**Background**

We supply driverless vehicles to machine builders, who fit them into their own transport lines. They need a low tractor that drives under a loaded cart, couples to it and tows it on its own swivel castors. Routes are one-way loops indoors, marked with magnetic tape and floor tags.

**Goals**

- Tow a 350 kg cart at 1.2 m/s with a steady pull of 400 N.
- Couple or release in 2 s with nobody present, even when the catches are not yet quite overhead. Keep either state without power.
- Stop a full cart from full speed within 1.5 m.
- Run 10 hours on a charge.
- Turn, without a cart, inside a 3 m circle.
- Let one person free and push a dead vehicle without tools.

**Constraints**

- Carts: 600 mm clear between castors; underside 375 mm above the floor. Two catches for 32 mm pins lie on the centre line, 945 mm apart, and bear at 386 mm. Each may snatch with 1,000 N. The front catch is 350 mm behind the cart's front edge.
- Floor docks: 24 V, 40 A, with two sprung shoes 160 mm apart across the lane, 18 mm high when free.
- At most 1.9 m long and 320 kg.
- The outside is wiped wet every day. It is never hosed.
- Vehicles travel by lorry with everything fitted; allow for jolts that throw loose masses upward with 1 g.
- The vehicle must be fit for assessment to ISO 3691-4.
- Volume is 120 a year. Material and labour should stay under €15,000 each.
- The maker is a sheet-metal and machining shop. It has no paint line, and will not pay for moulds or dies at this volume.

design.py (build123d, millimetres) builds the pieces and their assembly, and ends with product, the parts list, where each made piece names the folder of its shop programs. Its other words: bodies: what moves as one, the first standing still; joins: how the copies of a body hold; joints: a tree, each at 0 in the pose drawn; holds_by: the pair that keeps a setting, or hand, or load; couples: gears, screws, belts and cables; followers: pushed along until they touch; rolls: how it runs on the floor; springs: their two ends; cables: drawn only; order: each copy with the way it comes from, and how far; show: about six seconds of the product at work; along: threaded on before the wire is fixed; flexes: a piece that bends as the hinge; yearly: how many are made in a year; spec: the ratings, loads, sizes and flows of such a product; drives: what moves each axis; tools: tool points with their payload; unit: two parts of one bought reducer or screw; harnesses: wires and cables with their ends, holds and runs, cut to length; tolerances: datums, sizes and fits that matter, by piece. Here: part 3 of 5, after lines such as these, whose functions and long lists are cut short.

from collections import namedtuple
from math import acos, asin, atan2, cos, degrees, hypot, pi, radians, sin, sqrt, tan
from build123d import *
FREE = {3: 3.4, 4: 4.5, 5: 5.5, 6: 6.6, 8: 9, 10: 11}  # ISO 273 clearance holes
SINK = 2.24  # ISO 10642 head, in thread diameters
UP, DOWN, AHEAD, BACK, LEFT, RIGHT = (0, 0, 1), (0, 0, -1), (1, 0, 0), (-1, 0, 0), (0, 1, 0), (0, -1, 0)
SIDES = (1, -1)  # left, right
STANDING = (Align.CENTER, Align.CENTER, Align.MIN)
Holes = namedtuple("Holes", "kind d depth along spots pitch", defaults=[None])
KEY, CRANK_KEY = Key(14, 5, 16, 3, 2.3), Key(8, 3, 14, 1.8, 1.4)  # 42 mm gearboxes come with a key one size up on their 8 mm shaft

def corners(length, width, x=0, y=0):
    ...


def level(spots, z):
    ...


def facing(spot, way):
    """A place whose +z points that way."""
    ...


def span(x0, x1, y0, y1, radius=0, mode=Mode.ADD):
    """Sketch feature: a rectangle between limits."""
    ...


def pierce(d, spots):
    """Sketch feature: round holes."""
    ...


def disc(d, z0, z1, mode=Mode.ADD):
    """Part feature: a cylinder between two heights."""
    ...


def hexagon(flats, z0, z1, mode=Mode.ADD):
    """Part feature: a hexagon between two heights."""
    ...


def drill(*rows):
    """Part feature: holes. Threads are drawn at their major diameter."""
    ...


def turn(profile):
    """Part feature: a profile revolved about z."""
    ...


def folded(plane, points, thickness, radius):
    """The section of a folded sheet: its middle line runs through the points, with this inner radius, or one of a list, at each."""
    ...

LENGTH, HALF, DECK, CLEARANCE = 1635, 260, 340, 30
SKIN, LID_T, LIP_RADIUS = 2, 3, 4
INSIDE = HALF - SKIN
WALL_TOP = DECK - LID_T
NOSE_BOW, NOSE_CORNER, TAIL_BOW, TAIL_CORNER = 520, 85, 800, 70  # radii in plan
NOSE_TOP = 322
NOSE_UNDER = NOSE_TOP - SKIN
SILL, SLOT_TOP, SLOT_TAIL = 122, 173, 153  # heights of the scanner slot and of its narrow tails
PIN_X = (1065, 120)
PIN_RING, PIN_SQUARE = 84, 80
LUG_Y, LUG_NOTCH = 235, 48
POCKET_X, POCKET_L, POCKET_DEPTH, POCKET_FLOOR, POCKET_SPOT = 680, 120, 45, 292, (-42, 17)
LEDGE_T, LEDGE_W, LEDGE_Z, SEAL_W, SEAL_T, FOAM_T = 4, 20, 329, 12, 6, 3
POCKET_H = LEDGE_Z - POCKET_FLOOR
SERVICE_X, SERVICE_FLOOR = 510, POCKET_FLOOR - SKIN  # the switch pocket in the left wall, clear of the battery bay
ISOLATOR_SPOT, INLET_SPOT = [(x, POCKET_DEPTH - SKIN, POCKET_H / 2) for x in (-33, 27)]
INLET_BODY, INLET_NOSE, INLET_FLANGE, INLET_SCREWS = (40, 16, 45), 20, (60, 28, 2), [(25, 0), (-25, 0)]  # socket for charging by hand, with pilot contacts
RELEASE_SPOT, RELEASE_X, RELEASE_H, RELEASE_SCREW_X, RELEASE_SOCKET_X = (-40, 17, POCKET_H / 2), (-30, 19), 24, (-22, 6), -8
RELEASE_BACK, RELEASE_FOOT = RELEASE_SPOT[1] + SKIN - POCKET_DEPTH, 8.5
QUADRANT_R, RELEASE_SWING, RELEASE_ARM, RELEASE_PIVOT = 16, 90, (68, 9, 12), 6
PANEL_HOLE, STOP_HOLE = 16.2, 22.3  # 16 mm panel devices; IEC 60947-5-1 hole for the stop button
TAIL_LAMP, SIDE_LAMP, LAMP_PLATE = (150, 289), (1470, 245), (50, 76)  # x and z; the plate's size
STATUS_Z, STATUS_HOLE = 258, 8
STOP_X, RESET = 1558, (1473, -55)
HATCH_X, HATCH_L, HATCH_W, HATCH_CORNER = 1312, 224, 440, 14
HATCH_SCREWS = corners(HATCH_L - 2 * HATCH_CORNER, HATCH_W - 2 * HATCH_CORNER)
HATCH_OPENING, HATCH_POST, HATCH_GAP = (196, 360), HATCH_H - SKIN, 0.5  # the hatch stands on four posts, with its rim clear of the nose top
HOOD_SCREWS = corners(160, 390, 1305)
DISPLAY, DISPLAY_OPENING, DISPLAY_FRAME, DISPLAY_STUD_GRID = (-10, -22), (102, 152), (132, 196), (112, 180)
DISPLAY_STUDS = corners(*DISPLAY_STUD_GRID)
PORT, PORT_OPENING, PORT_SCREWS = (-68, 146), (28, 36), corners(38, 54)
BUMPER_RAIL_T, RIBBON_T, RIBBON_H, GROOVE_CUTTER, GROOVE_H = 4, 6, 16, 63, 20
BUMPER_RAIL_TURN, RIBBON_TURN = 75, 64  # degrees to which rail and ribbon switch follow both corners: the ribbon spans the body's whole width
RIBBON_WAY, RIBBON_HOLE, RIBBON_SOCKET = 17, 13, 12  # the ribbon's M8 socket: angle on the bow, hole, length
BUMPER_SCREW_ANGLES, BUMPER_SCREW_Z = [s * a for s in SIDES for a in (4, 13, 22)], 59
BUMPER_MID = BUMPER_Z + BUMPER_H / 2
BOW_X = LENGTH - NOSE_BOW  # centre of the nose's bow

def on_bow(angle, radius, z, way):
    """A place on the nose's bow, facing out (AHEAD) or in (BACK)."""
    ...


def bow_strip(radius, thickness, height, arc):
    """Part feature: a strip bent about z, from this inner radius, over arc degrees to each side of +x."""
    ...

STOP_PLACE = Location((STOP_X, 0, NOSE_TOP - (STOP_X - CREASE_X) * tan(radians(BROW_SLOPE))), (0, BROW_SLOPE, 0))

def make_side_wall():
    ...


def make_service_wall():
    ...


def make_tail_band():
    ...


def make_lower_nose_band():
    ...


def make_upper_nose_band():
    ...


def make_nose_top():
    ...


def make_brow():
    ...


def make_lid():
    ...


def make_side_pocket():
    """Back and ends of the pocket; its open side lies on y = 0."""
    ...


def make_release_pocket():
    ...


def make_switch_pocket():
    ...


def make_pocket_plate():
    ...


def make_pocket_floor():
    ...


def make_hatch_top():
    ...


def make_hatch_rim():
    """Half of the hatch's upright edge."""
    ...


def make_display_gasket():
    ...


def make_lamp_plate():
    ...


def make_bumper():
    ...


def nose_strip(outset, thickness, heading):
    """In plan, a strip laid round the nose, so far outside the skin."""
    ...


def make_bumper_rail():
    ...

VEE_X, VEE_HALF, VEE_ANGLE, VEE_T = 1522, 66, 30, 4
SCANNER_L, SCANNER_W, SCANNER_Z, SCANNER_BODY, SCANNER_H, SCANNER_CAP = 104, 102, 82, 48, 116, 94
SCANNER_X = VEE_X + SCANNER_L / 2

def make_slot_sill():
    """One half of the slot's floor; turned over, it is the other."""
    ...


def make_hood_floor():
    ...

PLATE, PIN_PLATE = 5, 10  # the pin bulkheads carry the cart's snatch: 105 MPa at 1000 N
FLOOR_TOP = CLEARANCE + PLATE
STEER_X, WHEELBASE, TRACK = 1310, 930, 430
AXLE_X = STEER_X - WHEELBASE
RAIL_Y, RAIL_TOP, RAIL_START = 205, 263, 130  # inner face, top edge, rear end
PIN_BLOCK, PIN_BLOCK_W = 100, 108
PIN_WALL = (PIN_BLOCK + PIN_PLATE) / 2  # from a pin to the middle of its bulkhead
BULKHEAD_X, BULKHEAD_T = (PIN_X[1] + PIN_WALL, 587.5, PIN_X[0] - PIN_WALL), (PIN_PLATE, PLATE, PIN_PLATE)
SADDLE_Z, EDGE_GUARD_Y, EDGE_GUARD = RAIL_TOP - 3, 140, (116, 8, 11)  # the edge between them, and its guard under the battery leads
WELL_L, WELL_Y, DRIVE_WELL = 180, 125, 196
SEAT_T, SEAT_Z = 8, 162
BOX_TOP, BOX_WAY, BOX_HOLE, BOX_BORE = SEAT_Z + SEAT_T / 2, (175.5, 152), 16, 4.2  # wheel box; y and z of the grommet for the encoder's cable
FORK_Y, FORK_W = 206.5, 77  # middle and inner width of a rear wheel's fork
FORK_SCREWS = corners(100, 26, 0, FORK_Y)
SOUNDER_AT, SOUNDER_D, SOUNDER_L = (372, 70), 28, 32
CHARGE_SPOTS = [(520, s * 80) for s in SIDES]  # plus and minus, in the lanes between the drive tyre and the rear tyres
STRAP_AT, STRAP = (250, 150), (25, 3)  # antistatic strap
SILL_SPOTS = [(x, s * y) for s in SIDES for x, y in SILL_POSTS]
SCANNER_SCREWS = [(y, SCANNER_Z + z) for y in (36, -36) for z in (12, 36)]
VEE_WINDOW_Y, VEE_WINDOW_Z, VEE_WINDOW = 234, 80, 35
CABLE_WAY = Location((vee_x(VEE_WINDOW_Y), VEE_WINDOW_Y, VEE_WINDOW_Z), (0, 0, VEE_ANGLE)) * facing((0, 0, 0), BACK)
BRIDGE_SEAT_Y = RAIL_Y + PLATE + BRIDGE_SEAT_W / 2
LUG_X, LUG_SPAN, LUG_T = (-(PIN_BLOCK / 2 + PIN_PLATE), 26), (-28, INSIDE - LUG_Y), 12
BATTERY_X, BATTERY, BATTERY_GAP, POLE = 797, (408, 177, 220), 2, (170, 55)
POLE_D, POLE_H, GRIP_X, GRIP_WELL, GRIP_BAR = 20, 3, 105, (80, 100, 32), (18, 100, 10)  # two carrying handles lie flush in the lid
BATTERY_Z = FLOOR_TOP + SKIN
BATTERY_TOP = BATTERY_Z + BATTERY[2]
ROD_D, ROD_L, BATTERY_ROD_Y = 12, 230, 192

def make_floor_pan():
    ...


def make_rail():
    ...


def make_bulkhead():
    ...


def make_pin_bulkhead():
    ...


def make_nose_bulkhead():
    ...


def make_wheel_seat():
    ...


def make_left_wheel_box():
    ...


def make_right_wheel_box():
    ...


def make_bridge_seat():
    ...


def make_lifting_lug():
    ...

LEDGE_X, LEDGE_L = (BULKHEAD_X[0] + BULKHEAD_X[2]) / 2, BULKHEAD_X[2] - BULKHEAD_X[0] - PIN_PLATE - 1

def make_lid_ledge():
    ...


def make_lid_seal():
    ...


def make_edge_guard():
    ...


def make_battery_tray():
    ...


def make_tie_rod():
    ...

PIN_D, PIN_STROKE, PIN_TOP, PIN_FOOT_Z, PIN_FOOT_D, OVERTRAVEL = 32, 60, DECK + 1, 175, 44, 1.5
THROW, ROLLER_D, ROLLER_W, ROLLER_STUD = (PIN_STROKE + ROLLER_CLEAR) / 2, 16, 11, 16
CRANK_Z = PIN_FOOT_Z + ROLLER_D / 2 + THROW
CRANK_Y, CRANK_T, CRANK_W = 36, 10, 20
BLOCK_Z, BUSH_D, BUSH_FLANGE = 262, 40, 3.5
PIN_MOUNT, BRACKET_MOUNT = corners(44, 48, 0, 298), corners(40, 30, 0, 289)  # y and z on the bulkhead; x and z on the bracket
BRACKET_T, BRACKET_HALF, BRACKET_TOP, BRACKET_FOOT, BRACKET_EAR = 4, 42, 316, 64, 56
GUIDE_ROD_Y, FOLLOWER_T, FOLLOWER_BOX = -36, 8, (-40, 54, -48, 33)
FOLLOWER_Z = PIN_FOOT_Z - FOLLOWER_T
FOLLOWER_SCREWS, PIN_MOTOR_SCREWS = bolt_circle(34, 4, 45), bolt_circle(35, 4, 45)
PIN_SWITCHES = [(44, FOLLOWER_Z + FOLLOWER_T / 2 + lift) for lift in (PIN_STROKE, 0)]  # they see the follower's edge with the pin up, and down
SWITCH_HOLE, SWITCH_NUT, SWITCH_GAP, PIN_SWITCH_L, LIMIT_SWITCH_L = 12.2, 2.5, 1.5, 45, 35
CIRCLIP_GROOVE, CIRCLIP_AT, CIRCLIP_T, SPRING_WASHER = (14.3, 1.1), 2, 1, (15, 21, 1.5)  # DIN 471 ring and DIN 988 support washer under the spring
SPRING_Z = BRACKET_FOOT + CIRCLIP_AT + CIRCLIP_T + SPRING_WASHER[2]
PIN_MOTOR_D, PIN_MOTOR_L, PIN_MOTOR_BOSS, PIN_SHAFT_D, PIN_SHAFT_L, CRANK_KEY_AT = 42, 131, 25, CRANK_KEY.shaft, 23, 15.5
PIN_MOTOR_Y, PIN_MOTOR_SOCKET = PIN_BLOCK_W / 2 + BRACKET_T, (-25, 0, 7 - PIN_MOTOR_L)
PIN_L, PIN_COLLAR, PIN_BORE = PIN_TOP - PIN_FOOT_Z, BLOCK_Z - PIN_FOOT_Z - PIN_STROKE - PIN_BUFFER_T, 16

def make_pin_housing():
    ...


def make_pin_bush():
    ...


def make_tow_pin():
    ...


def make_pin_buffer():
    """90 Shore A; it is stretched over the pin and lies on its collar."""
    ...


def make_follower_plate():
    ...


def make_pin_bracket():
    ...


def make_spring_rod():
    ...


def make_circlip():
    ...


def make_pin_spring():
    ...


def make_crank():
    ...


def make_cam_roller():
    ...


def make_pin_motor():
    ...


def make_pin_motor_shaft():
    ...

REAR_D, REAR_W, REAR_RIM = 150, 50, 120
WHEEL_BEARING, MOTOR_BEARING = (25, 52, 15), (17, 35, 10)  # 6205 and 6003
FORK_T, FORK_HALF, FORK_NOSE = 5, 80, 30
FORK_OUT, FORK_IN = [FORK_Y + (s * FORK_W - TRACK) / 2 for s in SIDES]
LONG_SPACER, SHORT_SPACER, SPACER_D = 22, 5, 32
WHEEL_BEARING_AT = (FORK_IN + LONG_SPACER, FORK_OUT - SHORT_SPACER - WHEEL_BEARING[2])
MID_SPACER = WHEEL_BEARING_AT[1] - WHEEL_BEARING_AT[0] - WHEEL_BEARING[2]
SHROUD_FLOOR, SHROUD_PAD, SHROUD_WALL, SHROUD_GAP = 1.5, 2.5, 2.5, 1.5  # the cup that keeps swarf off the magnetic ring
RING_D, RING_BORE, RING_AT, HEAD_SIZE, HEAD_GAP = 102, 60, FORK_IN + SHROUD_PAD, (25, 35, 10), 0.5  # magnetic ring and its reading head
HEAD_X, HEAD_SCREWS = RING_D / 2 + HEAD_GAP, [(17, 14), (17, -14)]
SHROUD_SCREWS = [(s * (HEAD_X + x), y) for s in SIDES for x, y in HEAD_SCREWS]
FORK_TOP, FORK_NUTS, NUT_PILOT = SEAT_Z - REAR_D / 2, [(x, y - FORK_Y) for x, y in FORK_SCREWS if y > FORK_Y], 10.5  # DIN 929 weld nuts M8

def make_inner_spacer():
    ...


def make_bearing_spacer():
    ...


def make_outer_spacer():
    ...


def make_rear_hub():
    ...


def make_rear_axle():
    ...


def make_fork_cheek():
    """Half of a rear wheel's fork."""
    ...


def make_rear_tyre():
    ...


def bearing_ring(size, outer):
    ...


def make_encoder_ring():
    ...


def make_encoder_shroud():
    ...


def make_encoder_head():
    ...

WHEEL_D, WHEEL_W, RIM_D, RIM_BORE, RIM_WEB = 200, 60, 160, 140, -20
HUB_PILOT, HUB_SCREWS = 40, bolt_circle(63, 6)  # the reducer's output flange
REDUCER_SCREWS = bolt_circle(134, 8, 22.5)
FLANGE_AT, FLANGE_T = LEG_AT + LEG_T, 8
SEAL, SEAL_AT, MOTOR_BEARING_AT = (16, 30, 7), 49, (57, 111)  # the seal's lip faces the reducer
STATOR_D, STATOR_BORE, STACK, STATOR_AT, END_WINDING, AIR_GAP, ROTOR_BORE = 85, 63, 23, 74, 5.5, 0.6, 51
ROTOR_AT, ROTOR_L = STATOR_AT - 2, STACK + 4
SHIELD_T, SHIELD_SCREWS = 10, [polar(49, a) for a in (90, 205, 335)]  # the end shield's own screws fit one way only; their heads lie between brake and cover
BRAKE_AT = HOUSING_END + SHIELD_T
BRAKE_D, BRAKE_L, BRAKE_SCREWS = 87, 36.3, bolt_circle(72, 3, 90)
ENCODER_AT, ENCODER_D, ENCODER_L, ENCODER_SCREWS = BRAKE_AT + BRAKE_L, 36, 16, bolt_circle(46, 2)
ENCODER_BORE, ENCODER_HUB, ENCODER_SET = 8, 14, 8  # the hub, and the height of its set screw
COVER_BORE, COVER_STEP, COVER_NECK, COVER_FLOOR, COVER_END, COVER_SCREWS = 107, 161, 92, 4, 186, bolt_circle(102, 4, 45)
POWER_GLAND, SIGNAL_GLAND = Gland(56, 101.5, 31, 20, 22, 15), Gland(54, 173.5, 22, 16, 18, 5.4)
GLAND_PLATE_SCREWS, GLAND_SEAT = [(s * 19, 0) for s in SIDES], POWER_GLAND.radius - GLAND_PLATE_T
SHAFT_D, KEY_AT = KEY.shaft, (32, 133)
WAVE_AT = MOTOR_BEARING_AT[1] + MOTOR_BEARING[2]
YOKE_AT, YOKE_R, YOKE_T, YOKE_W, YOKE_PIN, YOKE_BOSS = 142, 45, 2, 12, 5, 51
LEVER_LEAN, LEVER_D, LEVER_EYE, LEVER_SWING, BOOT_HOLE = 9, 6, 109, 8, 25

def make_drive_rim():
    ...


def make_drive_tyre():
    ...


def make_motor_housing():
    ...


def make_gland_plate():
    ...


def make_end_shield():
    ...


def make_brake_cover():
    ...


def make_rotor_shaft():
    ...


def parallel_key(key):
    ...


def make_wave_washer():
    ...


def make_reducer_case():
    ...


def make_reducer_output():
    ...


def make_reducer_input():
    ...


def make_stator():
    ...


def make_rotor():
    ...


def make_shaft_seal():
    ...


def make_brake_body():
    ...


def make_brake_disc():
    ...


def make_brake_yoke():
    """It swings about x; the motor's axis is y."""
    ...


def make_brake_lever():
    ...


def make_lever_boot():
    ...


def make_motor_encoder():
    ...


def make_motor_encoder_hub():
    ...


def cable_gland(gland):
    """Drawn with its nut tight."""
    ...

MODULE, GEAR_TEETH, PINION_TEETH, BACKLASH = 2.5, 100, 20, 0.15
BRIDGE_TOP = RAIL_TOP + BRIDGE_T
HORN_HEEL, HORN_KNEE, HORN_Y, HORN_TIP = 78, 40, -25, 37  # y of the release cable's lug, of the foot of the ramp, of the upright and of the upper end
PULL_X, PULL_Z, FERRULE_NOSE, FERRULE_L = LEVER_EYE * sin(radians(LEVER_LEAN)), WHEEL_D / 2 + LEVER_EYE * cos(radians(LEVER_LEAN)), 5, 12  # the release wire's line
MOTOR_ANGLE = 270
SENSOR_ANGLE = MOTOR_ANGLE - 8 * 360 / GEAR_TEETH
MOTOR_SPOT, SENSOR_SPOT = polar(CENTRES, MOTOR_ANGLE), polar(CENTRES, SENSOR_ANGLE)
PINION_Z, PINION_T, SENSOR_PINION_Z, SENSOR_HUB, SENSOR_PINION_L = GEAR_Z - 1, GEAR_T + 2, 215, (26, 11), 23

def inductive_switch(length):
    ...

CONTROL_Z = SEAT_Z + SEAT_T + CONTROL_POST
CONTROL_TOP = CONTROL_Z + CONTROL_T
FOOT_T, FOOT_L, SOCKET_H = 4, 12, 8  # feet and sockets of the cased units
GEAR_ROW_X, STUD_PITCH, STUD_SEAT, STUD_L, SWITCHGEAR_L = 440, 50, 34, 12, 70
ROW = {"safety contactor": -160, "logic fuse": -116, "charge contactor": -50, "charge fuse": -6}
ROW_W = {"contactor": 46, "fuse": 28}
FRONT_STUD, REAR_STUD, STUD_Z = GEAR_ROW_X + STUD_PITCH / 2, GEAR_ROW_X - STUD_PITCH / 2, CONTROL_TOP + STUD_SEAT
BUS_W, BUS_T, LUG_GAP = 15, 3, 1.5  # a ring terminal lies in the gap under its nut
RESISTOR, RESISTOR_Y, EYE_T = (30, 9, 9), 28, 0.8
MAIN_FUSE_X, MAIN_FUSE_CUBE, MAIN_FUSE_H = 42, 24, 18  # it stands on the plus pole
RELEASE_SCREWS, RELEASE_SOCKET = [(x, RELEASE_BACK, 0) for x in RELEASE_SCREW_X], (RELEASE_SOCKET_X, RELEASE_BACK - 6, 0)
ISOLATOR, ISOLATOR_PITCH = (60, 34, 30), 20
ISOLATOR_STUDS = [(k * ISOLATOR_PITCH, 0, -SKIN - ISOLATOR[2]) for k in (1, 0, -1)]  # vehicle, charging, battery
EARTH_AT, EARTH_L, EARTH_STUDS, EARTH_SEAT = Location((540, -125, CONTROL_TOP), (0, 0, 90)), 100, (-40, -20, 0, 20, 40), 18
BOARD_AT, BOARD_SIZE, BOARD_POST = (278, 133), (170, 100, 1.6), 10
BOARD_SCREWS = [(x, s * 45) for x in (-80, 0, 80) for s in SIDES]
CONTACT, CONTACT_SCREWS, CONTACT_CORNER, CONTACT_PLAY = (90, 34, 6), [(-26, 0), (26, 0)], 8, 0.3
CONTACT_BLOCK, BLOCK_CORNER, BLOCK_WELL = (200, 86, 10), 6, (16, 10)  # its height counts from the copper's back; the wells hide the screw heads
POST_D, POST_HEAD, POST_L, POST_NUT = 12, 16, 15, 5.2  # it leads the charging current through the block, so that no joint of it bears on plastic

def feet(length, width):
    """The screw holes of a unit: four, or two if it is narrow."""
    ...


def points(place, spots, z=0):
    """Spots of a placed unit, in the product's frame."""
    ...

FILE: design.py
def make_io_board():
    with BuildPart() as board:
        with BuildSketch():
            Rectangle(*BOARD_SIZE[:2])
            pierce(3.2, BOARD_SCREWS)
        extrude(amount=BOARD_SIZE[2])
    return board.part


def footed_case(length, width, height):
    """Part feature: a case on a foot plate with screw holes."""
    with BuildSketch() as foot:
        RectangleRounded(length + 2 * FOOT_L, width, 3)
        pierce(FREE[4], feet(length, width))
    extrude(foot.sketch, amount=FOOT_T)
    with BuildSketch() as case:
        RectangleRounded(length, width - 2, 3)
    extrude(case.sketch, amount=height)


def cased_unit(unit):
    with BuildPart() as case:
        footed_case(*unit.size)
        for x, y, length, width in unit.sockets.values():
            with Locations((x, y, unit.size[2])):
                Box(length, width, SOCKET_H, align=STANDING)
    return case.part


def switchgear(kind):
    with BuildPart() as gear:
        footed_case(SWITCHGEAR_L, ROW_W[kind], STUD_SEAT)
        with Locations((0, 0, STUD_SEAT)):
            with GridLocations(STUD_PITCH, 0, 2, 1):
                Cylinder(3, STUD_L, align=STANDING)
            if kind == "contactor":  # barrier, with the coil's socket in it
                Box(12, ROW_W[kind] - 6, STUD_L, align=STANDING)
            else:
                Box(26, 18, 10, align=STANDING)
    return gear.part


def make_precharge_resistor():
    """It lies across the safety contactor's studs: one eye on the bus bar, one on the ring terminal."""
    with BuildPart() as resistor:
        with Locations((0, RESISTOR_Y, 1)):
            Box(*RESISTOR, align=STANDING)
        for s, z in zip(SIDES, (BUS_T, LUG_GAP)):
            eye, root = Vector(s * STUD_PITCH / 2, 0), Vector(s * (RESISTOR[0] / 2 - 2), RESISTOR_Y)
            with BuildSketch(Plane.XY.offset(z)):
                SlotCenterPoint((eye + root) / 2, root, 2.5)
                with Locations(eye):
                    Circle(6)
                pierce(FREE[6], [eye])
            extrude(amount=EYE_T)
    return resistor.part


def make_main_fuse():
    with BuildPart() as fuse:
        with BuildSketch():
            span(-6.5, MAIN_FUSE_X, -6.5, 6.5, 6)
            pierce(8.4, [(0, 0)])
        extrude(amount=LUG_GAP)
        with Locations((MAIN_FUSE_X, 0)):
            Box(MAIN_FUSE_CUBE, MAIN_FUSE_CUBE, MAIN_FUSE_H - POLE_H, align=STANDING)
            disc(POLE_D, 0, MAIN_FUSE_H)
        drill(Holes("tap", 8, 16, DOWN, [(MAIN_FUSE_X, 0, MAIN_FUSE_H)]))
    return fuse.part


def make_pole_cap():
    """It grips the head of a pole screw; the lead leaves along +x."""
    head, top = CAP_HEAD[8][0], LUG_GAP + 8
    with BuildPart() as cap:
        with BuildSketch(Plane.XY.offset(0.5 - POLE_H)):
            Circle(POLE_D / 2 + 3)
            span(0, 22, -9, 9)
        extrude(amount=POLE_H + top + 2)
        with BuildSketch(Plane.XY.offset(-POLE_H)):
            span(head / 2 + 1.5, 22, -7, 7)
        extrude(amount=POLE_H + top + 1)
        disc(POLE_D + 1, -POLE_H, 4, Mode.SUBTRACT)
        disc(head - 0.2, 0, top, Mode.SUBTRACT)
    return cap.part


def make_stud_cap():
    """It grips the nut on the isolator's battery stud; the lead leaves along -x."""
    with BuildPart() as cap:
        with BuildSketch(Plane.XY.offset(0.3)):
            Circle(9)
            span(-22, 0, -8, 8)
        extrude(amount=STUD_L + 2)
        with BuildSketch():
            span(-22, 0, -6, 6)
            Circle(7)
        extrude(amount=STUD_L + 0.5, mode=Mode.SUBTRACT)
    return cap.part


def make_charging_socket():
    with BuildPart() as inlet:
        with BuildSketch():
            RectangleRounded(*INLET_FLANGE[:2], 4)
            pierce(FREE[3], INLET_SCREWS)
        extrude(amount=INLET_FLANGE[2])
        with BuildSketch(Plane.XY.offset(-INLET_BODY[2])):  # from the contacts' barrels out to the dust cap
            RectangleRounded(*INLET_BODY[:2], 2)
        extrude(amount=INLET_BODY[2] + INLET_NOSE)
    return inlet.part


def make_release_body():
    (rear, front), face, room = RELEASE_X, RELEASE_SPOT[1], -RELEASE_BACK - RELEASE_FOOT
    with BuildPart() as body:  # its ratchet and its switch are not drawn
        with BuildSketch():
            span(rear, front, RELEASE_BACK, face, 3)
        extrude(amount=RELEASE_H / 2, both=True)
        with BuildSketch():
            Circle(room)
            span(rear, 0, -room, room)
            span(0, QUADRANT_R, 0, room)  # the open lever meets this wall
            pierce(RELEASE_PIVOT, [(0, 0)])
        extrude(amount=RELEASE_ARM[2] / 2 + 0.2, both=True, mode=Mode.SUBTRACT)
        with BuildSketch():  # the shut lever lies on this post
            span(rear, rear + 6, 0, QUADRANT_R - RELEASE_ARM[1])
        extrude(amount=RELEASE_H / 2, both=True)
        with Locations(facing((rear, RELEASE_BACK + RELEASE_FOOT + 2, RELEASE_H / 2 - 3), BACK)):  # the button that lifts the pawl
            Box(4, 10, 4, align=STANDING)
        with Locations(facing(RELEASE_SOCKET, LEFT)):
            Cylinder(5, RELEASE_BACK - RELEASE_SOCKET[1], align=STANDING)
        drill(Holes("tap", 5, RELEASE_FOOT, LEFT, RELEASE_SCREWS), *[Holes("drill", d, depth, BACK, [(front, -QUADRANT_R, 0)]) for d, depth in ((5.2, 6), (2, front))])
    return body.part


def make_release_lever():
    length, thickness, height = RELEASE_ARM
    with BuildPart() as lever:
        with BuildSketch() as outline:
            span(-length, 0, QUADRANT_R - thickness, QUADRANT_R)
            fillet(outline.vertices().group_by(Axis.X)[0], 4)
            Circle(QUADRANT_R)
            pierce(RELEASE_PIVOT + 0.1, [(0, 0)])
        extrude(amount=height / 2, both=True)
    return lever.part


def make_antistatic_strap():
    z = STRAP[1] / 2
    with BuildPart() as strap:  # it trails on the floor
        extrude(folded(Plane.XZ, [(12, CLEARANCE - z), (-18, CLEARANCE - z), (-55, z), (-80, z)], STRAP[1], 10), amount=STRAP[0] / 2, both=True)
        Hole(FREE[5] / 2)
    return strap.part


def make_isolator():
    with BuildPart() as switch:
        with BuildSketch(Plane.XY.offset(-SKIN)):
            RectangleRounded(*ISOLATOR[:2], 5)
        extrude(amount=-ISOLATOR[2])
        turn([(0, -SKIN), (16, -SKIN), (16, 8), (14, 8), (14, 14, 1), (0, 14)])
        Box(14, 5, 34, align=STANDING)  # key
        with Locations(*ISOLATOR_STUDS):
            disc(6, -STUD_L, 0)
    return switch.part


def make_minus_bar():
    with BuildPart() as bar:
        footed_case(EARTH_L, 24, EARTH_SEAT)
        with Locations(*[(x, 0, EARTH_SEAT) for x in EARTH_STUDS]):
            Cylinder(3, STUD_L, align=STANDING)
    return bar.part


def make_battery():
    length, width, height = BATTERY
    poles = level([(s * POLE[0], POLE[1]) for s in SIDES], height + POLE_H)
    with BuildPart() as battery:
        with BuildSketch():
            RectangleRounded(length - 3, width - 3, 6)
        extrude(amount=height)
        with BuildSketch(Plane.XY.offset(height)):  # its lid
            RectangleRounded(length, width, 7)
        extrude(amount=-25)
        with Locations(*poles):
            disc(POLE_D, -POLE_H, 0)
        drill(Holes("tap", 8, 16, DOWN, poles))
        with Locations(*[facing((s * GRIP_X, 0, height), DOWN) for s in SIDES]):
            Box(*GRIP_WELL, align=STANDING, mode=Mode.SUBTRACT)
            Box(*GRIP_BAR, align=STANDING)
    return battery.part


def make_sounder():
    with BuildPart() as sounder:  # it sounds down through the floor pan
        turn([(0, -2), (12, -2), (12, -6), (36, -6, 1.5), (36, 0), (SOUNDER_D, 0), (SOUNDER_D, 14), (SOUNDER_D - 2, 14), (SOUNDER_D - 2, SOUNDER_L, 1), (0, SOUNDER_L)])
    return sounder.part


def floor_sensor(body, screws, socket_at):
    """A sensor that hangs through the floor pan from a flange."""
    with BuildPart() as sensor:
        with BuildSketch():
            RectangleRounded(*body[:2], 3)
        extrude(amount=body[2], both=True)
        with BuildSketch():
            RectangleRounded(body[0], 2 * screws[0][1] + 12, 3)
            pierce(FREE[4], screws)
        extrude(amount=FOOT_T)
        with Locations((0, socket_at[1] - 20, 0)):
            Box(18, 18, socket_at[2] + 9, align=STANDING)
        with Locations(facing(socket_at, RIGHT)):  # M12 socket
            Cylinder(7, 20, align=STANDING)
    return sensor.part


# ---------------------------------------------------------------- Bought fittings that show outside
DISPLAY_DEPTH, DISPLAY_FLANGE, PORT_DEPTH, PORT_FLANGE, DEVICE_DEPTH, STOP_DEPTH, STATUS_DEPTH = 22, 3, 20, 2, 24, 47, 14
STOP_DISC, STOP_DISC_T = 70, 1.5
SCANNER_SOCKET, MOUNT = (-20, SCANNER_W / 2 + 1.5, 16), (19, 19, 5)


def make_scanner():
    with BuildPart() as scanner:
        with BuildSketch():
            Circle(SCANNER_W / 2)
            span(-SCANNER_L / 2, 0, -SCANNER_W / 2, SCANNER_W / 2)
        extrude(amount=SCANNER_BODY)
        drill(Holes("tap", 5, 9, AHEAD, [(-SCANNER_L / 2, y, z - SCANNER_Z) for y, z in SCANNER_SCREWS]))
        with Locations(facing(SCANNER_SOCKET, RIGHT)):  # M12 socket
            Cylinder(7, 4, align=STANDING)
    return scanner.part


def make_scanner_window():
    with BuildPart() as window:
        turn([(0, SCANNER_BODY), (76, SCANNER_BODY), (SCANNER_CAP - 2, SCANNER_H - 12), (SCANNER_CAP, SCANNER_H - 12), (SCANNER_CAP, SCANNER_H, 3), (0, SCANNER_H)])
    return window.part


def make_ribbon_switch():
    with BuildPart() as ribbon:
        extrude(nose_strip(BUMPER_RAIL_T, RIBBON_T, RIBBON_TURN), amount=RIBBON_H / 2, both=True)
        with Locations(on_bow(RIBBON_WAY, NOSE_BOW + BUMPER_RAIL_T, 0, BACK)):
            disc(8, -1, RIBBON_SOCKET)
    return ribbon.part


def make_status_lamp():
    with BuildPart() as lamp:
        bow_strip(NOSE_BOW, 3, 24, 6)
        with Locations(facing((NOSE_BOW + 1, 0, 0), BACK)):
            Cylinder(STATUS_HOLE / 2 - 0.2, STATUS_DEPTH + 1, align=STANDING)
    return lamp.part


def make_display():
    with BuildPart() as display:
        with BuildSketch():
            RectangleRounded(*DISPLAY_FRAME, 5)
            pierce(FREE[4] + 0.5, DISPLAY_STUDS)
        extrude(amount=-DISPLAY_FLANGE)
        with BuildSketch():
            RectangleRounded(DISPLAY_OPENING[0] + 10, DISPLAY_OPENING[1] + 10, 5)
        extrude(amount=-DISPLAY_DEPTH)
    return display.part


def make_display_glass():
    with BuildPart() as glass:
        with BuildSketch():
            RectangleRounded(DISPLAY_OPENING[0] - 3, DISPLAY_OPENING[1] - 3, 3)
        extrude(amount=1.5)
    return glass.part


def make_service_port():
    with BuildPart() as port:
        with BuildSketch():
            RectangleRounded(52, 70, 4)
            pierce(FREE[3], PORT_SCREWS)
        extrude(amount=PORT_FLANGE)
        with BuildSketch(Plane.XY.offset(PORT_FLANGE + 2)):  # from the flap down to the rear socket
            RectangleRounded(PORT_OPENING[0] - 1, PORT_OPENING[1] - 1, 3)
        extrude(amount=-PORT_DEPTH - PORT_FLANGE - 2)
    return port.part


def make_push_button():
    with BuildPart() as button:
        turn([(0, -DEVICE_DEPTH), (14, -DEVICE_DEPTH), (14, -14), (16, -14), (16, 0), (22, 0), (22, 2.5, 1), (14, 2.5), (14, 1.5), (13, 1.5), (13, 4, 0.5), (0, 4)])
    return button.part


def make_signal_lamp():
    with BuildPart() as lamp:
        turn([(0, -14), (16, -14), (16, 0), (24, 0), (24, 5), (0, 5)])
        fillet(lamp.edges().sort_by(Axis.Z)[-1], 4)
    return lamp.part


def make_aerial():
    with BuildPart() as aerial:
        turn([(0, -10), (16, -10), (16, 0), (22, 0), (22, 11, 2), (13, 11), (13, 26, 2), (0, 26)])
        with Locations(facing((0, 0, 18), AHEAD)):
            Cone(5, 4, 92, align=STANDING)
    return aerial.part


def make_stop_button_body():
    with BuildPart() as body:
        turn([(0, -13), (22, -13), (22, STOP_DISC_T), (29.5, STOP_DISC_T), (29.5, 12, 1), (0, 12)])
    return body.part


def make_stop_button_head():
    with BuildPart() as head:
        disc(40, 18, 37)
        fillet(head.edges().sort_by(Axis.Z)[-1], 7)
        disc(18, 12, 18)
    return head.part


def make_stop_button_contacts():
    with BuildPart() as contacts:
        with Locations((0, 0, -19)):
            Box(29.5, 29.5, 6, align=STANDING)
        with Locations((0, 0, -STOP_DEPTH)), GridLocations(0, 10, 1, 2):
            Box(38, 9.7, STOP_DEPTH - 19, align=STANDING)
    return contacts.part


def make_tie_mount():
    with BuildPart() as mount:
        Box(*MOUNT[:2], 1.5, align=STANDING)
        Box(9, 7, MOUNT[2], align=STANDING)
        with Locations((0, 0, 1.5)):
            Box(5, 7, 2, align=STANDING, mode=Mode.SUBTRACT)
    return mount.part


def grommet(hole, bore, panel, rim=2):
    with BuildPart() as ring:
        lip = hole + 3
        turn([(bore, -rim, rim / 2), (lip, -rim, rim / 2), (lip, 0), (hole, 0), (hole, panel), (lip, panel), (lip, panel + rim, rim / 2), (bore, panel + rim, rim / 2)])
    return ring.part


# ---------------------------------------------------------------- Standard fasteners
CAP_HEAD = {3: (5.5, 2.5), 4: (7, 3), 5: (8.5, 4), 6: (10, 5), 8: (13, 6), 10: (16, 8)}  # ISO 4762: head, key
BUTTON_HEAD = {3: (5.7, 2), 4: (7.6, 2.5), 5: (9.5, 3), 6: (10.5, 4), 8: (14, 5)}  # ISO 7380: head, key


def cap_screw(d, length):
    head, key = CAP_HEAD[d]
    with BuildPart() as screw:
        turn([(0, -length), (d, -length, 0.4), (d, 0), (head, 0), (head, d, d / 10), (0, d)])
        hexagon(key, 0.45 * d, d, Mode.SUBTRACT)
    return screw.part


def button_screw(d, length):
    head, key = BUTTON_HEAD[d]
    with BuildPart() as screw:
        turn([(0, -length), (d, -length, 0.4), (d, 0), (head, 0), (head, 0.08 * d), (0.9 * head, 0.25 * d), (1.25 * key, 0.55 * d), (0, 0.55 * d)])
        hexagon(key, 0.15 * d, d, Mode.SUBTRACT)
    return screw.part


def countersunk_screw(d, length):
    with BuildPart() as screw:
        turn([(0, -length), (d, -length, 0.4), (d, (1 - SINK) * d / 2), (SINK * d, 0), (0, 0)])
        hexagon(BUTTON_HEAD[d][1], -0.44 * d, 0, Mode.SUBTRACT)
    return screw.part


def set_screw(d, length):
    with BuildPart() as screw:
        turn([(0, -length), (d, -length, 0.6), (d, 0), (0, 0)])
        hexagon(d / 2, -0.4 * length, 0, Mode.SUBTRACT)
    return screw.part


def nut(d, flats, height, collar=0):
    with BuildPart() as body:
        hexagon(flats, 0, height)
        if collar:
            disc(0.94 * flats, height, height + collar)
        Hole(d / 2)
    return body.part


def make_terminal_nut():
    with BuildPart() as body:  # DIN 6923 M6
        turn([(0, 0), (14.2, 0), (14.2, 1.1), (10, 2), (0, 2)])
        hexagon(10, 0, 6)
        Hole(3)
    return body.part


def make_weld_nut():
    with BuildPart() as body:  # DIN 929 M8
        hexagon(14, 0, 5.6)
        disc(NUT_PILOT - 0.1, -0.9, 0)
        Hole(4)
    return body.part


def washer(bore, outside, thickness):
    with BuildPart() as body:
        disc(outside, 0, thickness)
        Hole(bore / 2)
    return body.part


def dowel(d, length):
    with BuildPart() as pin:
        turn([(0, 0), (d, 0, d / 10), (d, length, d / 10), (0, length)])
    return pin.part


def standoff(d, flats, length, stud):
    with BuildPart() as post:
        hexagon(flats, 0, length)
        disc(d, -stud, 0)
        disc(d, length - stud - 1, length, Mode.SUBTRACT)
    return post.part


def make_weld_stud():
    with BuildPart() as stud:
        turn([(0, 0), (5.5, 0), (5.5, 1), (4, 1), (4, 12, 0.4), (0, 12)])
    return stud.part


# ---------------------------------------------------------------- Assembly
STEER = Pos(STEER_X, 0, 0)
DRIVE = facing((STEER_X, 0, WHEEL_D / 2), LEFT)
AXLES = [Location((AXLE_X, s * TRACK / 2, REAR_D / 2), (0, 0, 90 - 90 * s)) for s in SIDES]
HUBS = [place * facing((0, 0, 0), LEFT) for place in AXLES]
CHEEKS = [place * Location((0, FORK_Y - TRACK / 2, 0), (0, 0, a)) for place in AXLES for a in (180, 0)]  # inner, outer
SHROUDS = [place * Location((0, 0, FORK_IN), (0, 0, 90 - 90 * s)) for place, s in zip(HUBS, SIDES)]
HEADS = [place * Pos(HEAD_X, 0, SHROUD_PAD) for place in SHROUDS]
PINS = [Location((x, 0, 0), (0, 0, 90 - 90 * s)) for x, s in zip(PIN_X, SIDES)]
PIN_MOTORS = [place * facing((0, PIN_MOTOR_Y, CRANK_Z), RIGHT) * Rot(0, 0, -90) for place in PINS]
CRANKS = [place * facing((0, CRANK_Y, CRANK_Z), LEFT) * Rot(0, 0, 90) for place in PINS]
PINION_AT = STEER * Location((*MOTOR_SPOT, 0), (0, 0, MOTOR_ANGLE + 180 + 180 / PINION_TEETH))
SENSOR_AT = STEER * Location((*SENSOR_SPOT, 0), (0, 0, SENSOR_ANGLE + 180 + 180 / PINION_TEETH))
POCKETS = [Location((POCKET_X, s * INSIDE, POCKET_FLOOR), (0, 0, 90 + 90 * s)) for s in SIDES]
POCKET_FLOORS = [place * Location((0, 0, -SKIN / 2), (0, 90 + 90 * s, 0)) for place, s in zip(POCKETS, SIDES)]
SERVICE_AT = Location((SERVICE_X, INSIDE, SERVICE_FLOOR), (0, 0, 180))
LEDGES = [Location((LEDGE_X, s * INSIDE, LEDGE_Z + LEDGE_T / 2), (90 + 90 * s, 0, 0)) for s in SIDES]
LUGS = [Location((x, s * LUG_Y, WALL_TOP - LUG_T / 2), (0, 0, 90 - 90 * end)) * Rot(90 - 90 * s * end, 0, 0) for x, end in zip(PIN_X, SIDES) for s in SIDES]
OUTWARD, INWARD = {1: LEFT, -1: RIGHT}, {1: RIGHT, -1: LEFT}
TAIL_LAMPS = [facing((TAIL_LAMP[0], s * HALF, TAIL_LAMP[1]), OUTWARD[s]) for s in SIDES]
SIDE_LAMPS = [facing((SIDE_LAMP[0], s * HALF, SIDE_LAMP[1]), OUTWARD[s]) for s in SIDES]
RESET_AT, POWER_AT, AERIAL_AT = Pos(*RESET, NOSE_TOP), POCKETS[0] * Pos(-POCKET_SPOT[0], POCKET_SPOT[1]), POCKETS[1] * Pos(*POCKET_SPOT)
BEHIND_SKIN = facing((0, 0, -SKIN), DOWN)
DISPLAY_AT, PORT_AT = Pos(HATCH_X + DISPLAY[0], DISPLAY[1], DECK - SKIN), Pos(HATCH_X + PORT[0], PORT[1], DECK)
SQUEEZED = 2  # the display's gasket in service: the studs' flanges and a shim on each set it
KEY_SEAT, CRANK_KEY_SEAT = [facing((key.shaft / 2 - key.sunk, 0, 0), AHEAD) for key in (KEY, CRANK_KEY)]
BATTERIES = [Location((BATTERY_X, s * (BATTERY[1] + BATTERY_GAP) / 2, BATTERY_Z), (0, 0, 90 - 90 * s)) for s in SIDES]
POLE_Y, POLE_Z = (BATTERY[1] + BATTERY_GAP) / 2 + POLE[1], BATTERY_TOP + POLE_H
BATTERY_RODS = [(BATTERY_X, s * BATTERY_ROD_Y) for s in SIDES]
POLES = {name: Location((BATTERY_X + fore * POLE[0], s * POLE_Y, POLE_Z), (0, 0, angle))  # the lead leaves each along its x
         for name, fore, s, angle in (("plus", -1, 1, -90), ("left", 1, 1, -90), ("right", 1, -1, 90), ("minus", -1, -1, 180))}
POLES["fuse"] = POLES["plus"] * Location((MAIN_FUSE_X, 0, MAIN_FUSE_H), (0, 0, -90))
CONTACTS = [Pos(x, y, CLEARANCE - CONTACT_BLOCK[2]) for x, y in CHARGE_SPOTS]
DOCK_FUSE_AT = CONTACTS[0] * Pos(*CONTACT_SCREWS[1], POST_L)
CONTACT_NUTS = [points(place, [spot], POST_L + under)[0] for place, eye in zip(CONTACTS, (EYE_T, 0)) for spot, under in zip(CONTACT_SCREWS, (POST_NUT + LUG_GAP, eye))]
ISOLATOR_AT, INLET_AT, RELEASE_AT = SERVICE_AT * facing(ISOLATOR_SPOT, RIGHT), SERVICE_AT * facing(INLET_SPOT, RIGHT), POCKETS[0] * Location(RELEASE_SPOT, (0, 0, 180))
LEVER_AT, CABLE_STOP_AT = Location((STEER_X, YOKE_AT, WHEEL_D / 2), (0, LEVER_LEAN, 0)), STEER * facing((PULL_X, HORN_HEEL - SKIN / 2, PULL_Z), RIGHT)
POWER_GLAND_AT, SIGNAL_GLAND_AT = [DRIVE * facing((0, -gland.radius, gland.station), RIGHT) for gland in (POWER_GLAND, SIGNAL_GLAND)]
UNDER_NUTS = {FRONT_STUD: (BUS_T + EYE_T, BUS_T + LUG_GAP, BUS_T, BUS_T + LUG_GAP), REAR_STUD: (LUG_GAP + EYE_T, LUG_GAP, LUG_GAP, LUG_GAP)}
STUD_NUTS = ([(x, y, STUD_Z + under) for x, stack in UNDER_NUTS.items() for y, under in zip(ROW.values(), stack)]
             + points(EARTH_AT, [(x, 0) for x in EARTH_STUDS], EARTH_SEAT + LUG_GAP))

# Tie mounts: what each is stuck to, and its place; the wires run along its x.
MOUNTS = {
    "tail": ("Pin bulkhead-2", facing((BULKHEAD_X[0] + PIN_PLATE / 2, 0, 296), AHEAD) * Rot(0, 0, 90)),
    "reader": ("Floor pan-1", Pos(295, 105, FLOOR_TOP)),
    "charge": ("Floor pan-1", Location((425, 30, FLOOR_TOP), (0, 0, 65))),
    "dock": ("Floor pan-1", Pos(440, 100, FLOOR_TOP)),
    "control": ("Control plate-1", Location((372, -5, CONTROL_TOP), (0, 0, 90))),
    "supply": ("Control plate-1", Pos(440, 45, CONTROL_TOP)),
    "wheels": ("Control plate-1", facing((560, -20, CONTROL_Z), DOWN) * Rot(0, 0, 90)),
    "brake": ("Control plate-1", Location((368, -112, CONTROL_TOP), (0, 0, 90))),
    **{f"wall {k + 1}": ("Service wall-1", facing((x, INSIDE, 296), RIGHT)) for k, x in enumerate((1165, 1285))},
    **{f"hood {k + 1}": ("Nose top-1", facing((x, y, NOSE_UNDER), DOWN) * Rot(0, 0, 90)) for k, (x, y) in enumerate(((1455, 110), (1480, 40), (1455, -130)))},
}

def each(piece, places, spots=((0, 0, 0),), way=UP):
    """Copies of a piece: in every place, one at every spot, facing that way."""
    return [place * facing(spot, way) * piece for place in (places if isinstance(places, list) else [places]) for spot in spots]


def along(*stations):
    return [(0, 0, z) for z in stations]


if __name__ == "__main__":
    here = Location()
    assembly = Compound(children=[
        Pos(0, 0, CLEARANCE) * make_floor_pan(),  # Floor pan-1
        *each(make_rail(), here, [(0, s * (RAIL_Y + PLATE / 2), 0) for s in SIDES]),  # Rail
        Pos(BULKHEAD_X[1], 0, 0) * make_bulkhead(),  # Bulkhead-1
        *each(make_pin_bulkhead(), PINS, [(-PIN_WALL, 0, 0)]),  # Pin bulkhead
        here * make_nose_bulkhead(),  # Nose bulkhead-1
        *each(make_wheel_seat(), AXLES, [(0, -TRACK / 2, SEAT_Z - REAR_D / 2)]),  # Wheel seat
        *each(make_bridge_seat(), STEER, [(0, s * BRIDGE_SEAT_Y, RAIL_TOP) for s in SIDES]),  # Bridge seat
        Pos(BATTERY_X, 0, FLOOR_TOP) * make_battery_tray(),  # Battery tray-1
        *each(make_lifting_lug(), LUGS),  # Lifting lug
        *each(set_screw(12, LUG_T), here, [(x, s * LUG_Y, WALL_TOP) for x in PIN_X for s in SIDES]),  # Lug plug
        *each(make_lid_ledge(), LEDGES),  # Lid ledge
        *each(make_lid_seal(), [Pos(0, 0, (LEDGE_T + SEAL_T) / 2) * place for place in LEDGES]),  # Lid seal
        Pos(AXLE_X, 0, 0) * make_left_wheel_box(),  # Left wheel box-1
        Pos(AXLE_X, 0, 0) * make_right_wheel_box(),  # Right wheel box-1
        *each(grommet(BOX_HOLE, BOX_BORE, SKIN), here, [(AXLE_X + WELL_L / 2, s * BOX_WAY[0], BOX_WAY[1]) for s in SIDES], AHEAD),  # Wheel box grommet
        *each(make_edge_guard(), here, [(BULKHEAD_X[1], s * EDGE_GUARD_Y, SADDLE_Z) for s in SIDES]),  # Edge guard

        Pos(0, HALF - SKIN / 2, 0) * make_service_wall(),  # Service wall-1
        Pos(0, SKIN / 2 - HALF, 0) * make_side_wall(),  # Side wall-1
        here * make_tail_band(),  # Tail band-1
        here * make_lower_nose_band(),  # Lower nose band-1
        *each(make_slot_sill(), [facing((0, 0, SILL - SKIN / 2), way) for way in (UP, DOWN)]),  # Slot sill
        *each(standoff(6, 10, SILL - SKIN - FLOOR_TOP, 8), here, level(SILL_SPOTS, FLOOR_TOP)),  # Sill post
        *each(button_screw(6, 10), here, level(SILL_SPOTS, SILL)),  # Sill screw
        SERVICE_AT * make_switch_pocket(),  # Switch pocket-1
        *each(make_pocket_plate(), SERVICE_AT, along(-SKIN / 2, POCKET_H + SKIN / 2)),  # Pocket plate
        POCKETS[0] * make_release_pocket(),  # Release pocket-1
        POCKETS[1] * make_side_pocket(),  # Side pocket-1
        *each(make_pocket_floor(), POCKET_FLOORS),  # Pocket floor
        here * make_lid(),  # Lid-1
        *each(button_screw(8, 16), PINS, level(corners(PIN_SQUARE, PIN_SQUARE), DECK)),  # Lid screw
        here * make_upper_nose_band(),  # Upper nose band-1
        Pos(0, 0, SLOT_TOP) * make_hood_floor(),  # Hood floor-1
        here * make_brow(),  # Brow-1
        Pos(0, 0, NOSE_UNDER) * make_nose_top(),  # Nose top-1
        *each(standoff(6, 10, NOSE_UNDER - BRIDGE_TOP, 10), here, level(HOOD_SCREWS, BRIDGE_TOP)),  # Hood post
        *each(button_screw(6, 12), here, level(HOOD_SCREWS, NOSE_TOP)),  # Hood screw
        *each(standoff(5, 8, HATCH_POST, 10), Pos(HATCH_X, 0), level(HATCH_SCREWS, NOSE_TOP)),  # Hatch post
        *each(nut(5, 8, 4.7, 1.5), Pos(HATCH_X, 0), level(HATCH_SCREWS, NOSE_UNDER), DOWN),  # Hatch post nut
        Pos(HATCH_X, 0, DECK) * make_hatch_top(),  # Hatch top-1
        *each(make_hatch_rim(), [Location((HATCH_X, 0, NOSE_TOP + HATCH_GAP), (0, 0, a)) for a in (0, 180)]),  # Hatch rim
        *each(button_screw(5, 10), Pos(HATCH_X, 0), level(HATCH_SCREWS, DECK)),  # Hatch screw
        here * make_bumper_rail(),  # Bumper rail-1
        *each(button_screw(4, 6), [on_bow(a, NOSE_BOW - SKIN, BUMPER_SCREW_Z, BACK) for a in BUMPER_SCREW_ANGLES]),  # Bumper screw
        CABLE_WAY * grommet(VEE_WINDOW, 28, VEE_T),  # Nose grommet-1
        Pos(0, 0, BUMPER_MID) * make_ribbon_switch(),  # Bumper switch-1
        Pos(0, 0, BUMPER_MID) * make_bumper(),  # Bumper-1

        Pos(SCANNER_X, 0, SCANNER_Z) * make_scanner(),  # Scanner base-1
        Pos(SCANNER_X, 0, SCANNER_Z) * make_scanner_window(),  # Safety scanner-1
        *each(cap_screw(5, 12), here, [(VEE_X - VEE_T, y, z) for y, z in SCANNER_SCREWS], BACK),  # Scanner screw
        DISPLAY_AT * make_display_gasket(),  # Display gasket-1
        DISPLAY_AT * Pos(0, 0, -SQUEEZED) * make_display(),  # Display-1
        DISPLAY_AT * Pos(0, 0, -SQUEEZED) * make_display_glass(),  # Display glass-1
        *each(make_weld_stud(), DISPLAY_AT, level(DISPLAY_STUDS, 0), DOWN),  # Display stud
        *each(washer(4.1, 8, 1), DISPLAY_AT, level(DISPLAY_STUDS, -SQUEEZED)),  # Display shim
        *each(nut(4, 7, 3.2, 1.8), DISPLAY_AT, level(DISPLAY_STUDS, -SQUEEZED - DISPLAY_FLANGE), DOWN),  # Display nut
        PORT_AT * make_service_port(),  # Service port-1
        *each(button_screw(3, 10), PORT_AT, level(PORT_SCREWS, PORT_FLANGE)),  # Port screw
        *each(nut(3, 5.5, 2.4, 1.6), PORT_AT, level(PORT_SCREWS, -SKIN), DOWN),  # Port nut
        STOP_PLACE * washer(STOP_HOLE, STOP_DISC, STOP_DISC_T),  # Stop button disc-1
        STOP_PLACE * make_stop_button_body(),  # Stop button body-1
        STOP_PLACE * make_stop_button_head(),  # Stop button head-1
        STOP_PLACE * Pos(0, 0, -0.05) * BEHIND_SKIN * nut(22, 27, 6),  # Stop button nut-1
        STOP_PLACE * make_stop_button_contacts(),  # Stop button contacts-1
        *each(make_push_button(), [RESET_AT, POWER_AT]),  # Push button
        AERIAL_AT * make_aerial(),  # Aerial-1
        *each(make_lamp_plate(), SIDE_LAMPS),  # Lamp plate
        *each(make_signal_lamp(), SIDE_LAMPS, along(SKIN)),  # Side lamp
        *each(make_signal_lamp(), TAIL_LAMPS),  # Tail lamp
        *each(nut(16, 19, 2.5), [place * BEHIND_SKIN for place in (RESET_AT, POWER_AT, AERIAL_AT, *SIDE_LAMPS, *TAIL_LAMPS)]),  # Panel nut
        Pos(BOW_X, 0, STATUS_Z) * make_status_lamp(),  # Status lamp-1

        *each(make_fork_cheek(), CHEEKS),  # Fork cheek
        *each(make_weld_nut(), CHEEKS, level(FORK_NUTS, FORK_TOP - FORK_T), DOWN),  # Fork nut
        *each(cap_screw(8, 20), AXLES, [(x, y - TRACK / 2, SEAT_Z + SEAT_T - REAR_D / 2) for x, y in FORK_SCREWS]),  # Fork screw
        *each(make_rear_hub(), HUBS),  # Rear hub
        *each(make_rear_tyre(), HUBS),  # Rear tyre
        *each(bearing_ring(WHEEL_BEARING, True), HUBS, along(*WHEEL_BEARING_AT)),  # Wheel bearing outer ring
        *each(bearing_ring(WHEEL_BEARING, False), HUBS, along(*WHEEL_BEARING_AT)),  # Wheel bearing inner ring
        *each(make_inner_spacer(), HUBS, along(FORK_IN)),  # Inner spacer
        *each(make_bearing_spacer(), HUBS, along(WHEEL_BEARING_AT[1] - MID_SPACER)),  # Bearing spacer
        *each(make_outer_spacer(), HUBS, along(FORK_OUT - SHORT_SPACER)),  # Outer spacer
        *each(make_rear_axle(), HUBS),  # Rear axle
        *each(washer(25, 44, 4), HUBS, along(FORK_IN - FORK_T), DOWN),  # Axle washer
        *each(nut(20, 30, 18, 6), HUBS, along(FORK_IN - FORK_T - 4), DOWN),  # Axle nut
        *each(make_encoder_ring(), HUBS, along(RING_AT)),  # Wheel encoder ring
        *each(set_screw(4, 8), HUBS, [(RING_BORE / 2 + 8, 0, RING_AT + 14)], AHEAD),  # Ring set screw
        *each(make_encoder_head(), HEADS),  # Wheel encoder head
        *each(cap_screw(3, 16), HEADS, level(HEAD_SCREWS, HEAD_SIZE[2])),  # Encoder head screw
        *each(make_encoder_shroud(), SHROUDS),  # Encoder shroud
        *each(cap_screw(3, 8), SHROUDS, level(SHROUD_SCREWS[2:], SHROUD_PAD)),  # Shroud screw

        *each(make_pin_housing(), PINS, along(BLOCK_Z)),  # Pin housing
        *each(countersunk_screw(8, 25), PINS, [(-PIN_BLOCK / 2 - PIN_PLATE, y, z) for y, z in PIN_MOUNT], BACK),  # Pin housing screw
        *each(make_pin_bush(), PINS, along(WALL_TOP)),  # Pin bush
        *each(make_tow_pin(), PINS, along(PIN_FOOT_Z)),  # Tow pin
        *each(make_pin_buffer(), PINS, along(PIN_FOOT_Z + PIN_COLLAR)),  # Pin buffer
        *each(make_follower_plate(), PINS, along(FOLLOWER_Z)),  # Follower plate
        *each(button_screw(5, 16), PINS, level(FOLLOWER_SCREWS, FOLLOWER_Z), DOWN),  # Follower screw
        *each(make_pin_bracket(), PINS),  # Pin bracket
        *each(cap_screw(6, 16), PINS, [(x, PIN_MOTOR_Y, z) for x, z in BRACKET_MOUNT], LEFT),  # Bracket screw
        *each(make_spring_rod(), PINS, along(BRACKET_FOOT)),  # Spring rod
        *each(make_circlip(), PINS, along(BRACKET_FOOT + CIRCLIP_AT)),  # Spring rod circlip
        *each(washer(SPRING_WASHER[0] + 0.1, *SPRING_WASHER[1:]), PINS, along(SPRING_Z), DOWN),  # Support washer
        *each(make_pin_spring(), PINS, along(SPRING_Z)),  # Pin spring
        *each(make_tie_rod(), [place * Pos(0, GUIDE_ROD_Y, BRACKET_FOOT) for place in PINS] + [Pos(*spot, FLOOR_TOP) for spot in BATTERY_RODS]),  # Tie rod
        *each(cap_screw(6, 16), PINS, level([(0, 0), (0, GUIDE_ROD_Y)], BRACKET_FOOT - BRACKET_T), DOWN),  # Rod screw
        *each(make_pin_motor(), PIN_MOTORS),  # Pin gearmotor
        *each(make_pin_motor_shaft(), PIN_MOTORS),  # Pin gearmotor shaft
        *each(button_screw(4, 10), PIN_MOTORS, level(PIN_MOTOR_SCREWS, BRACKET_T)),  # Pin gearmotor screw
        *each(make_crank(), CRANKS),  # Crank
        *each(parallel_key(CRANK_KEY), [place * Pos(0, 0, CRANK_KEY_AT) * CRANK_KEY_SEAT for place in PIN_MOTORS]),  # Crank key
        *each(set_screw(5, 8), CRANKS, [(-PIN_SHAFT_D / 2 - 8, 0, CRANK_T / 2)], BACK),  # Crank set screw
        *each(make_cam_roller(), CRANKS, [(THROW, 0, 0)]),  # Cam roller
        *each(nut(6, 10, 5.2), CRANKS, [(THROW, 0, CRANK_T)]),  # Roller nut
        *each(inductive_switch(PIN_SWITCH_L), PINS, [(x, FOLLOWER_BOX[3] + SWITCH_GAP, z) for x, z in PIN_SWITCHES], LEFT),  # Pin switch
        *each(nut(12, 15, SWITCH_NUT), PINS, [(x, y, z) for y in (PIN_MOTOR_Y, PIN_BLOCK_W / 2 - SWITCH_NUT) for x, z in PIN_SWITCHES], LEFT),  # Switch nut

        DRIVE * make_drive_tyre(),  # Drive tyre-1
        DRIVE * make_drive_rim(),  # Drive rim-1
        *each(cap_screw(8, 20), DRIVE, level(HUB_SCREWS, -WHEEL_W / 2), DOWN),  # Rim screw
        DRIVE * make_reducer_case(),  # Reducer case-1
        DRIVE * make_reducer_output(),  # Reducer output-1
        DRIVE * make_reducer_input(),  # Reducer input-1
        DRIVE * make_motor_housing(),  # Motor housing-1
        *each(cap_screw(6, 35), DRIVE, level(REDUCER_SCREWS, FLANGE_AT + FLANGE_T)),  # Reducer screw
        DRIVE * facing((0, 0, SEAL_AT + SEAL[2]), DOWN) * make_shaft_seal(),  # Shaft seal-1
        *each(bearing_ring(MOTOR_BEARING, True), DRIVE, along(*MOTOR_BEARING_AT)),  # Motor bearing outer ring
        *each(bearing_ring(MOTOR_BEARING, False), DRIVE, along(*MOTOR_BEARING_AT)),  # Motor bearing inner ring
        DRIVE * Pos(0, 0, STATOR_AT) * make_stator(),  # Traction stator-1
        DRIVE * Pos(0, 0, ROTOR_AT) * make_rotor(),  # Traction rotor-1
        DRIVE * make_rotor_shaft(),  # Rotor shaft-1
        *each(parallel_key(KEY), [DRIVE * Pos(0, 0, z) * KEY_SEAT for z in KEY_AT] + [PINION_AT * Pos(0, 0, PINION_Z + PINION_T / 2) * KEY_SEAT]),  # Key
        DRIVE * Pos(0, 0, WAVE_AT) * make_wave_washer(),  # Wave washer-1
        DRIVE * make_end_shield(),  # End shield-1
        *each(cap_screw(4, 20), DRIVE, level(SHIELD_SCREWS, BRAKE_AT)),  # Shield screw
        DRIVE * Pos(0, 0, BRAKE_AT) * make_brake_body(),  # Brake body-1
        DRIVE * Pos(0, 0, BRAKE_AT) * make_brake_disc(),  # Brake disc-1
        *each(cap_screw(4, 45), DRIVE, level(BRAKE_SCREWS, ENCODER_AT)),  # Brake screw
        DRIVE * Pos(0, 0, ENCODER_AT) * make_motor_encoder(),  # Traction encoder-1
        DRIVE * Pos(0, 0, ENCODER_AT) * make_motor_encoder_hub(),  # Traction encoder hub-1
        DRIVE * facing((ENCODER_BORE / 2 + 3, 0, ENCODER_AT + ENCODER_SET), AHEAD) * set_screw(3, 3),  # Encoder set screw-1
        *each(cap_screw(3, 8), DRIVE, level(ENCODER_SCREWS, ENCODER_AT + 2)),  # Traction encoder screw
        DRIVE * make_brake_cover(),  # Brake cover-1
        *each(cap_screw(4, 80), DRIVE, level(COVER_SCREWS, COVER_END)),  # Cover screw
        LEVER_AT * make_brake_yoke(),  # Brake yoke-1
        LEVER_AT * make_brake_lever(),  # Brake lever-1
        LEVER_AT * make_lever_boot(),  # Lever boot-1
        POWER_GLAND_AT * make_gland_plate(),  # Gland plate-1
        *each(countersunk_screw(4, 12), POWER_GLAND_AT, level(GLAND_PLATE_SCREWS, 0)),  # Gland plate screw
        POWER_GLAND_AT * cable_gland(POWER_GLAND),  # Power gland-1
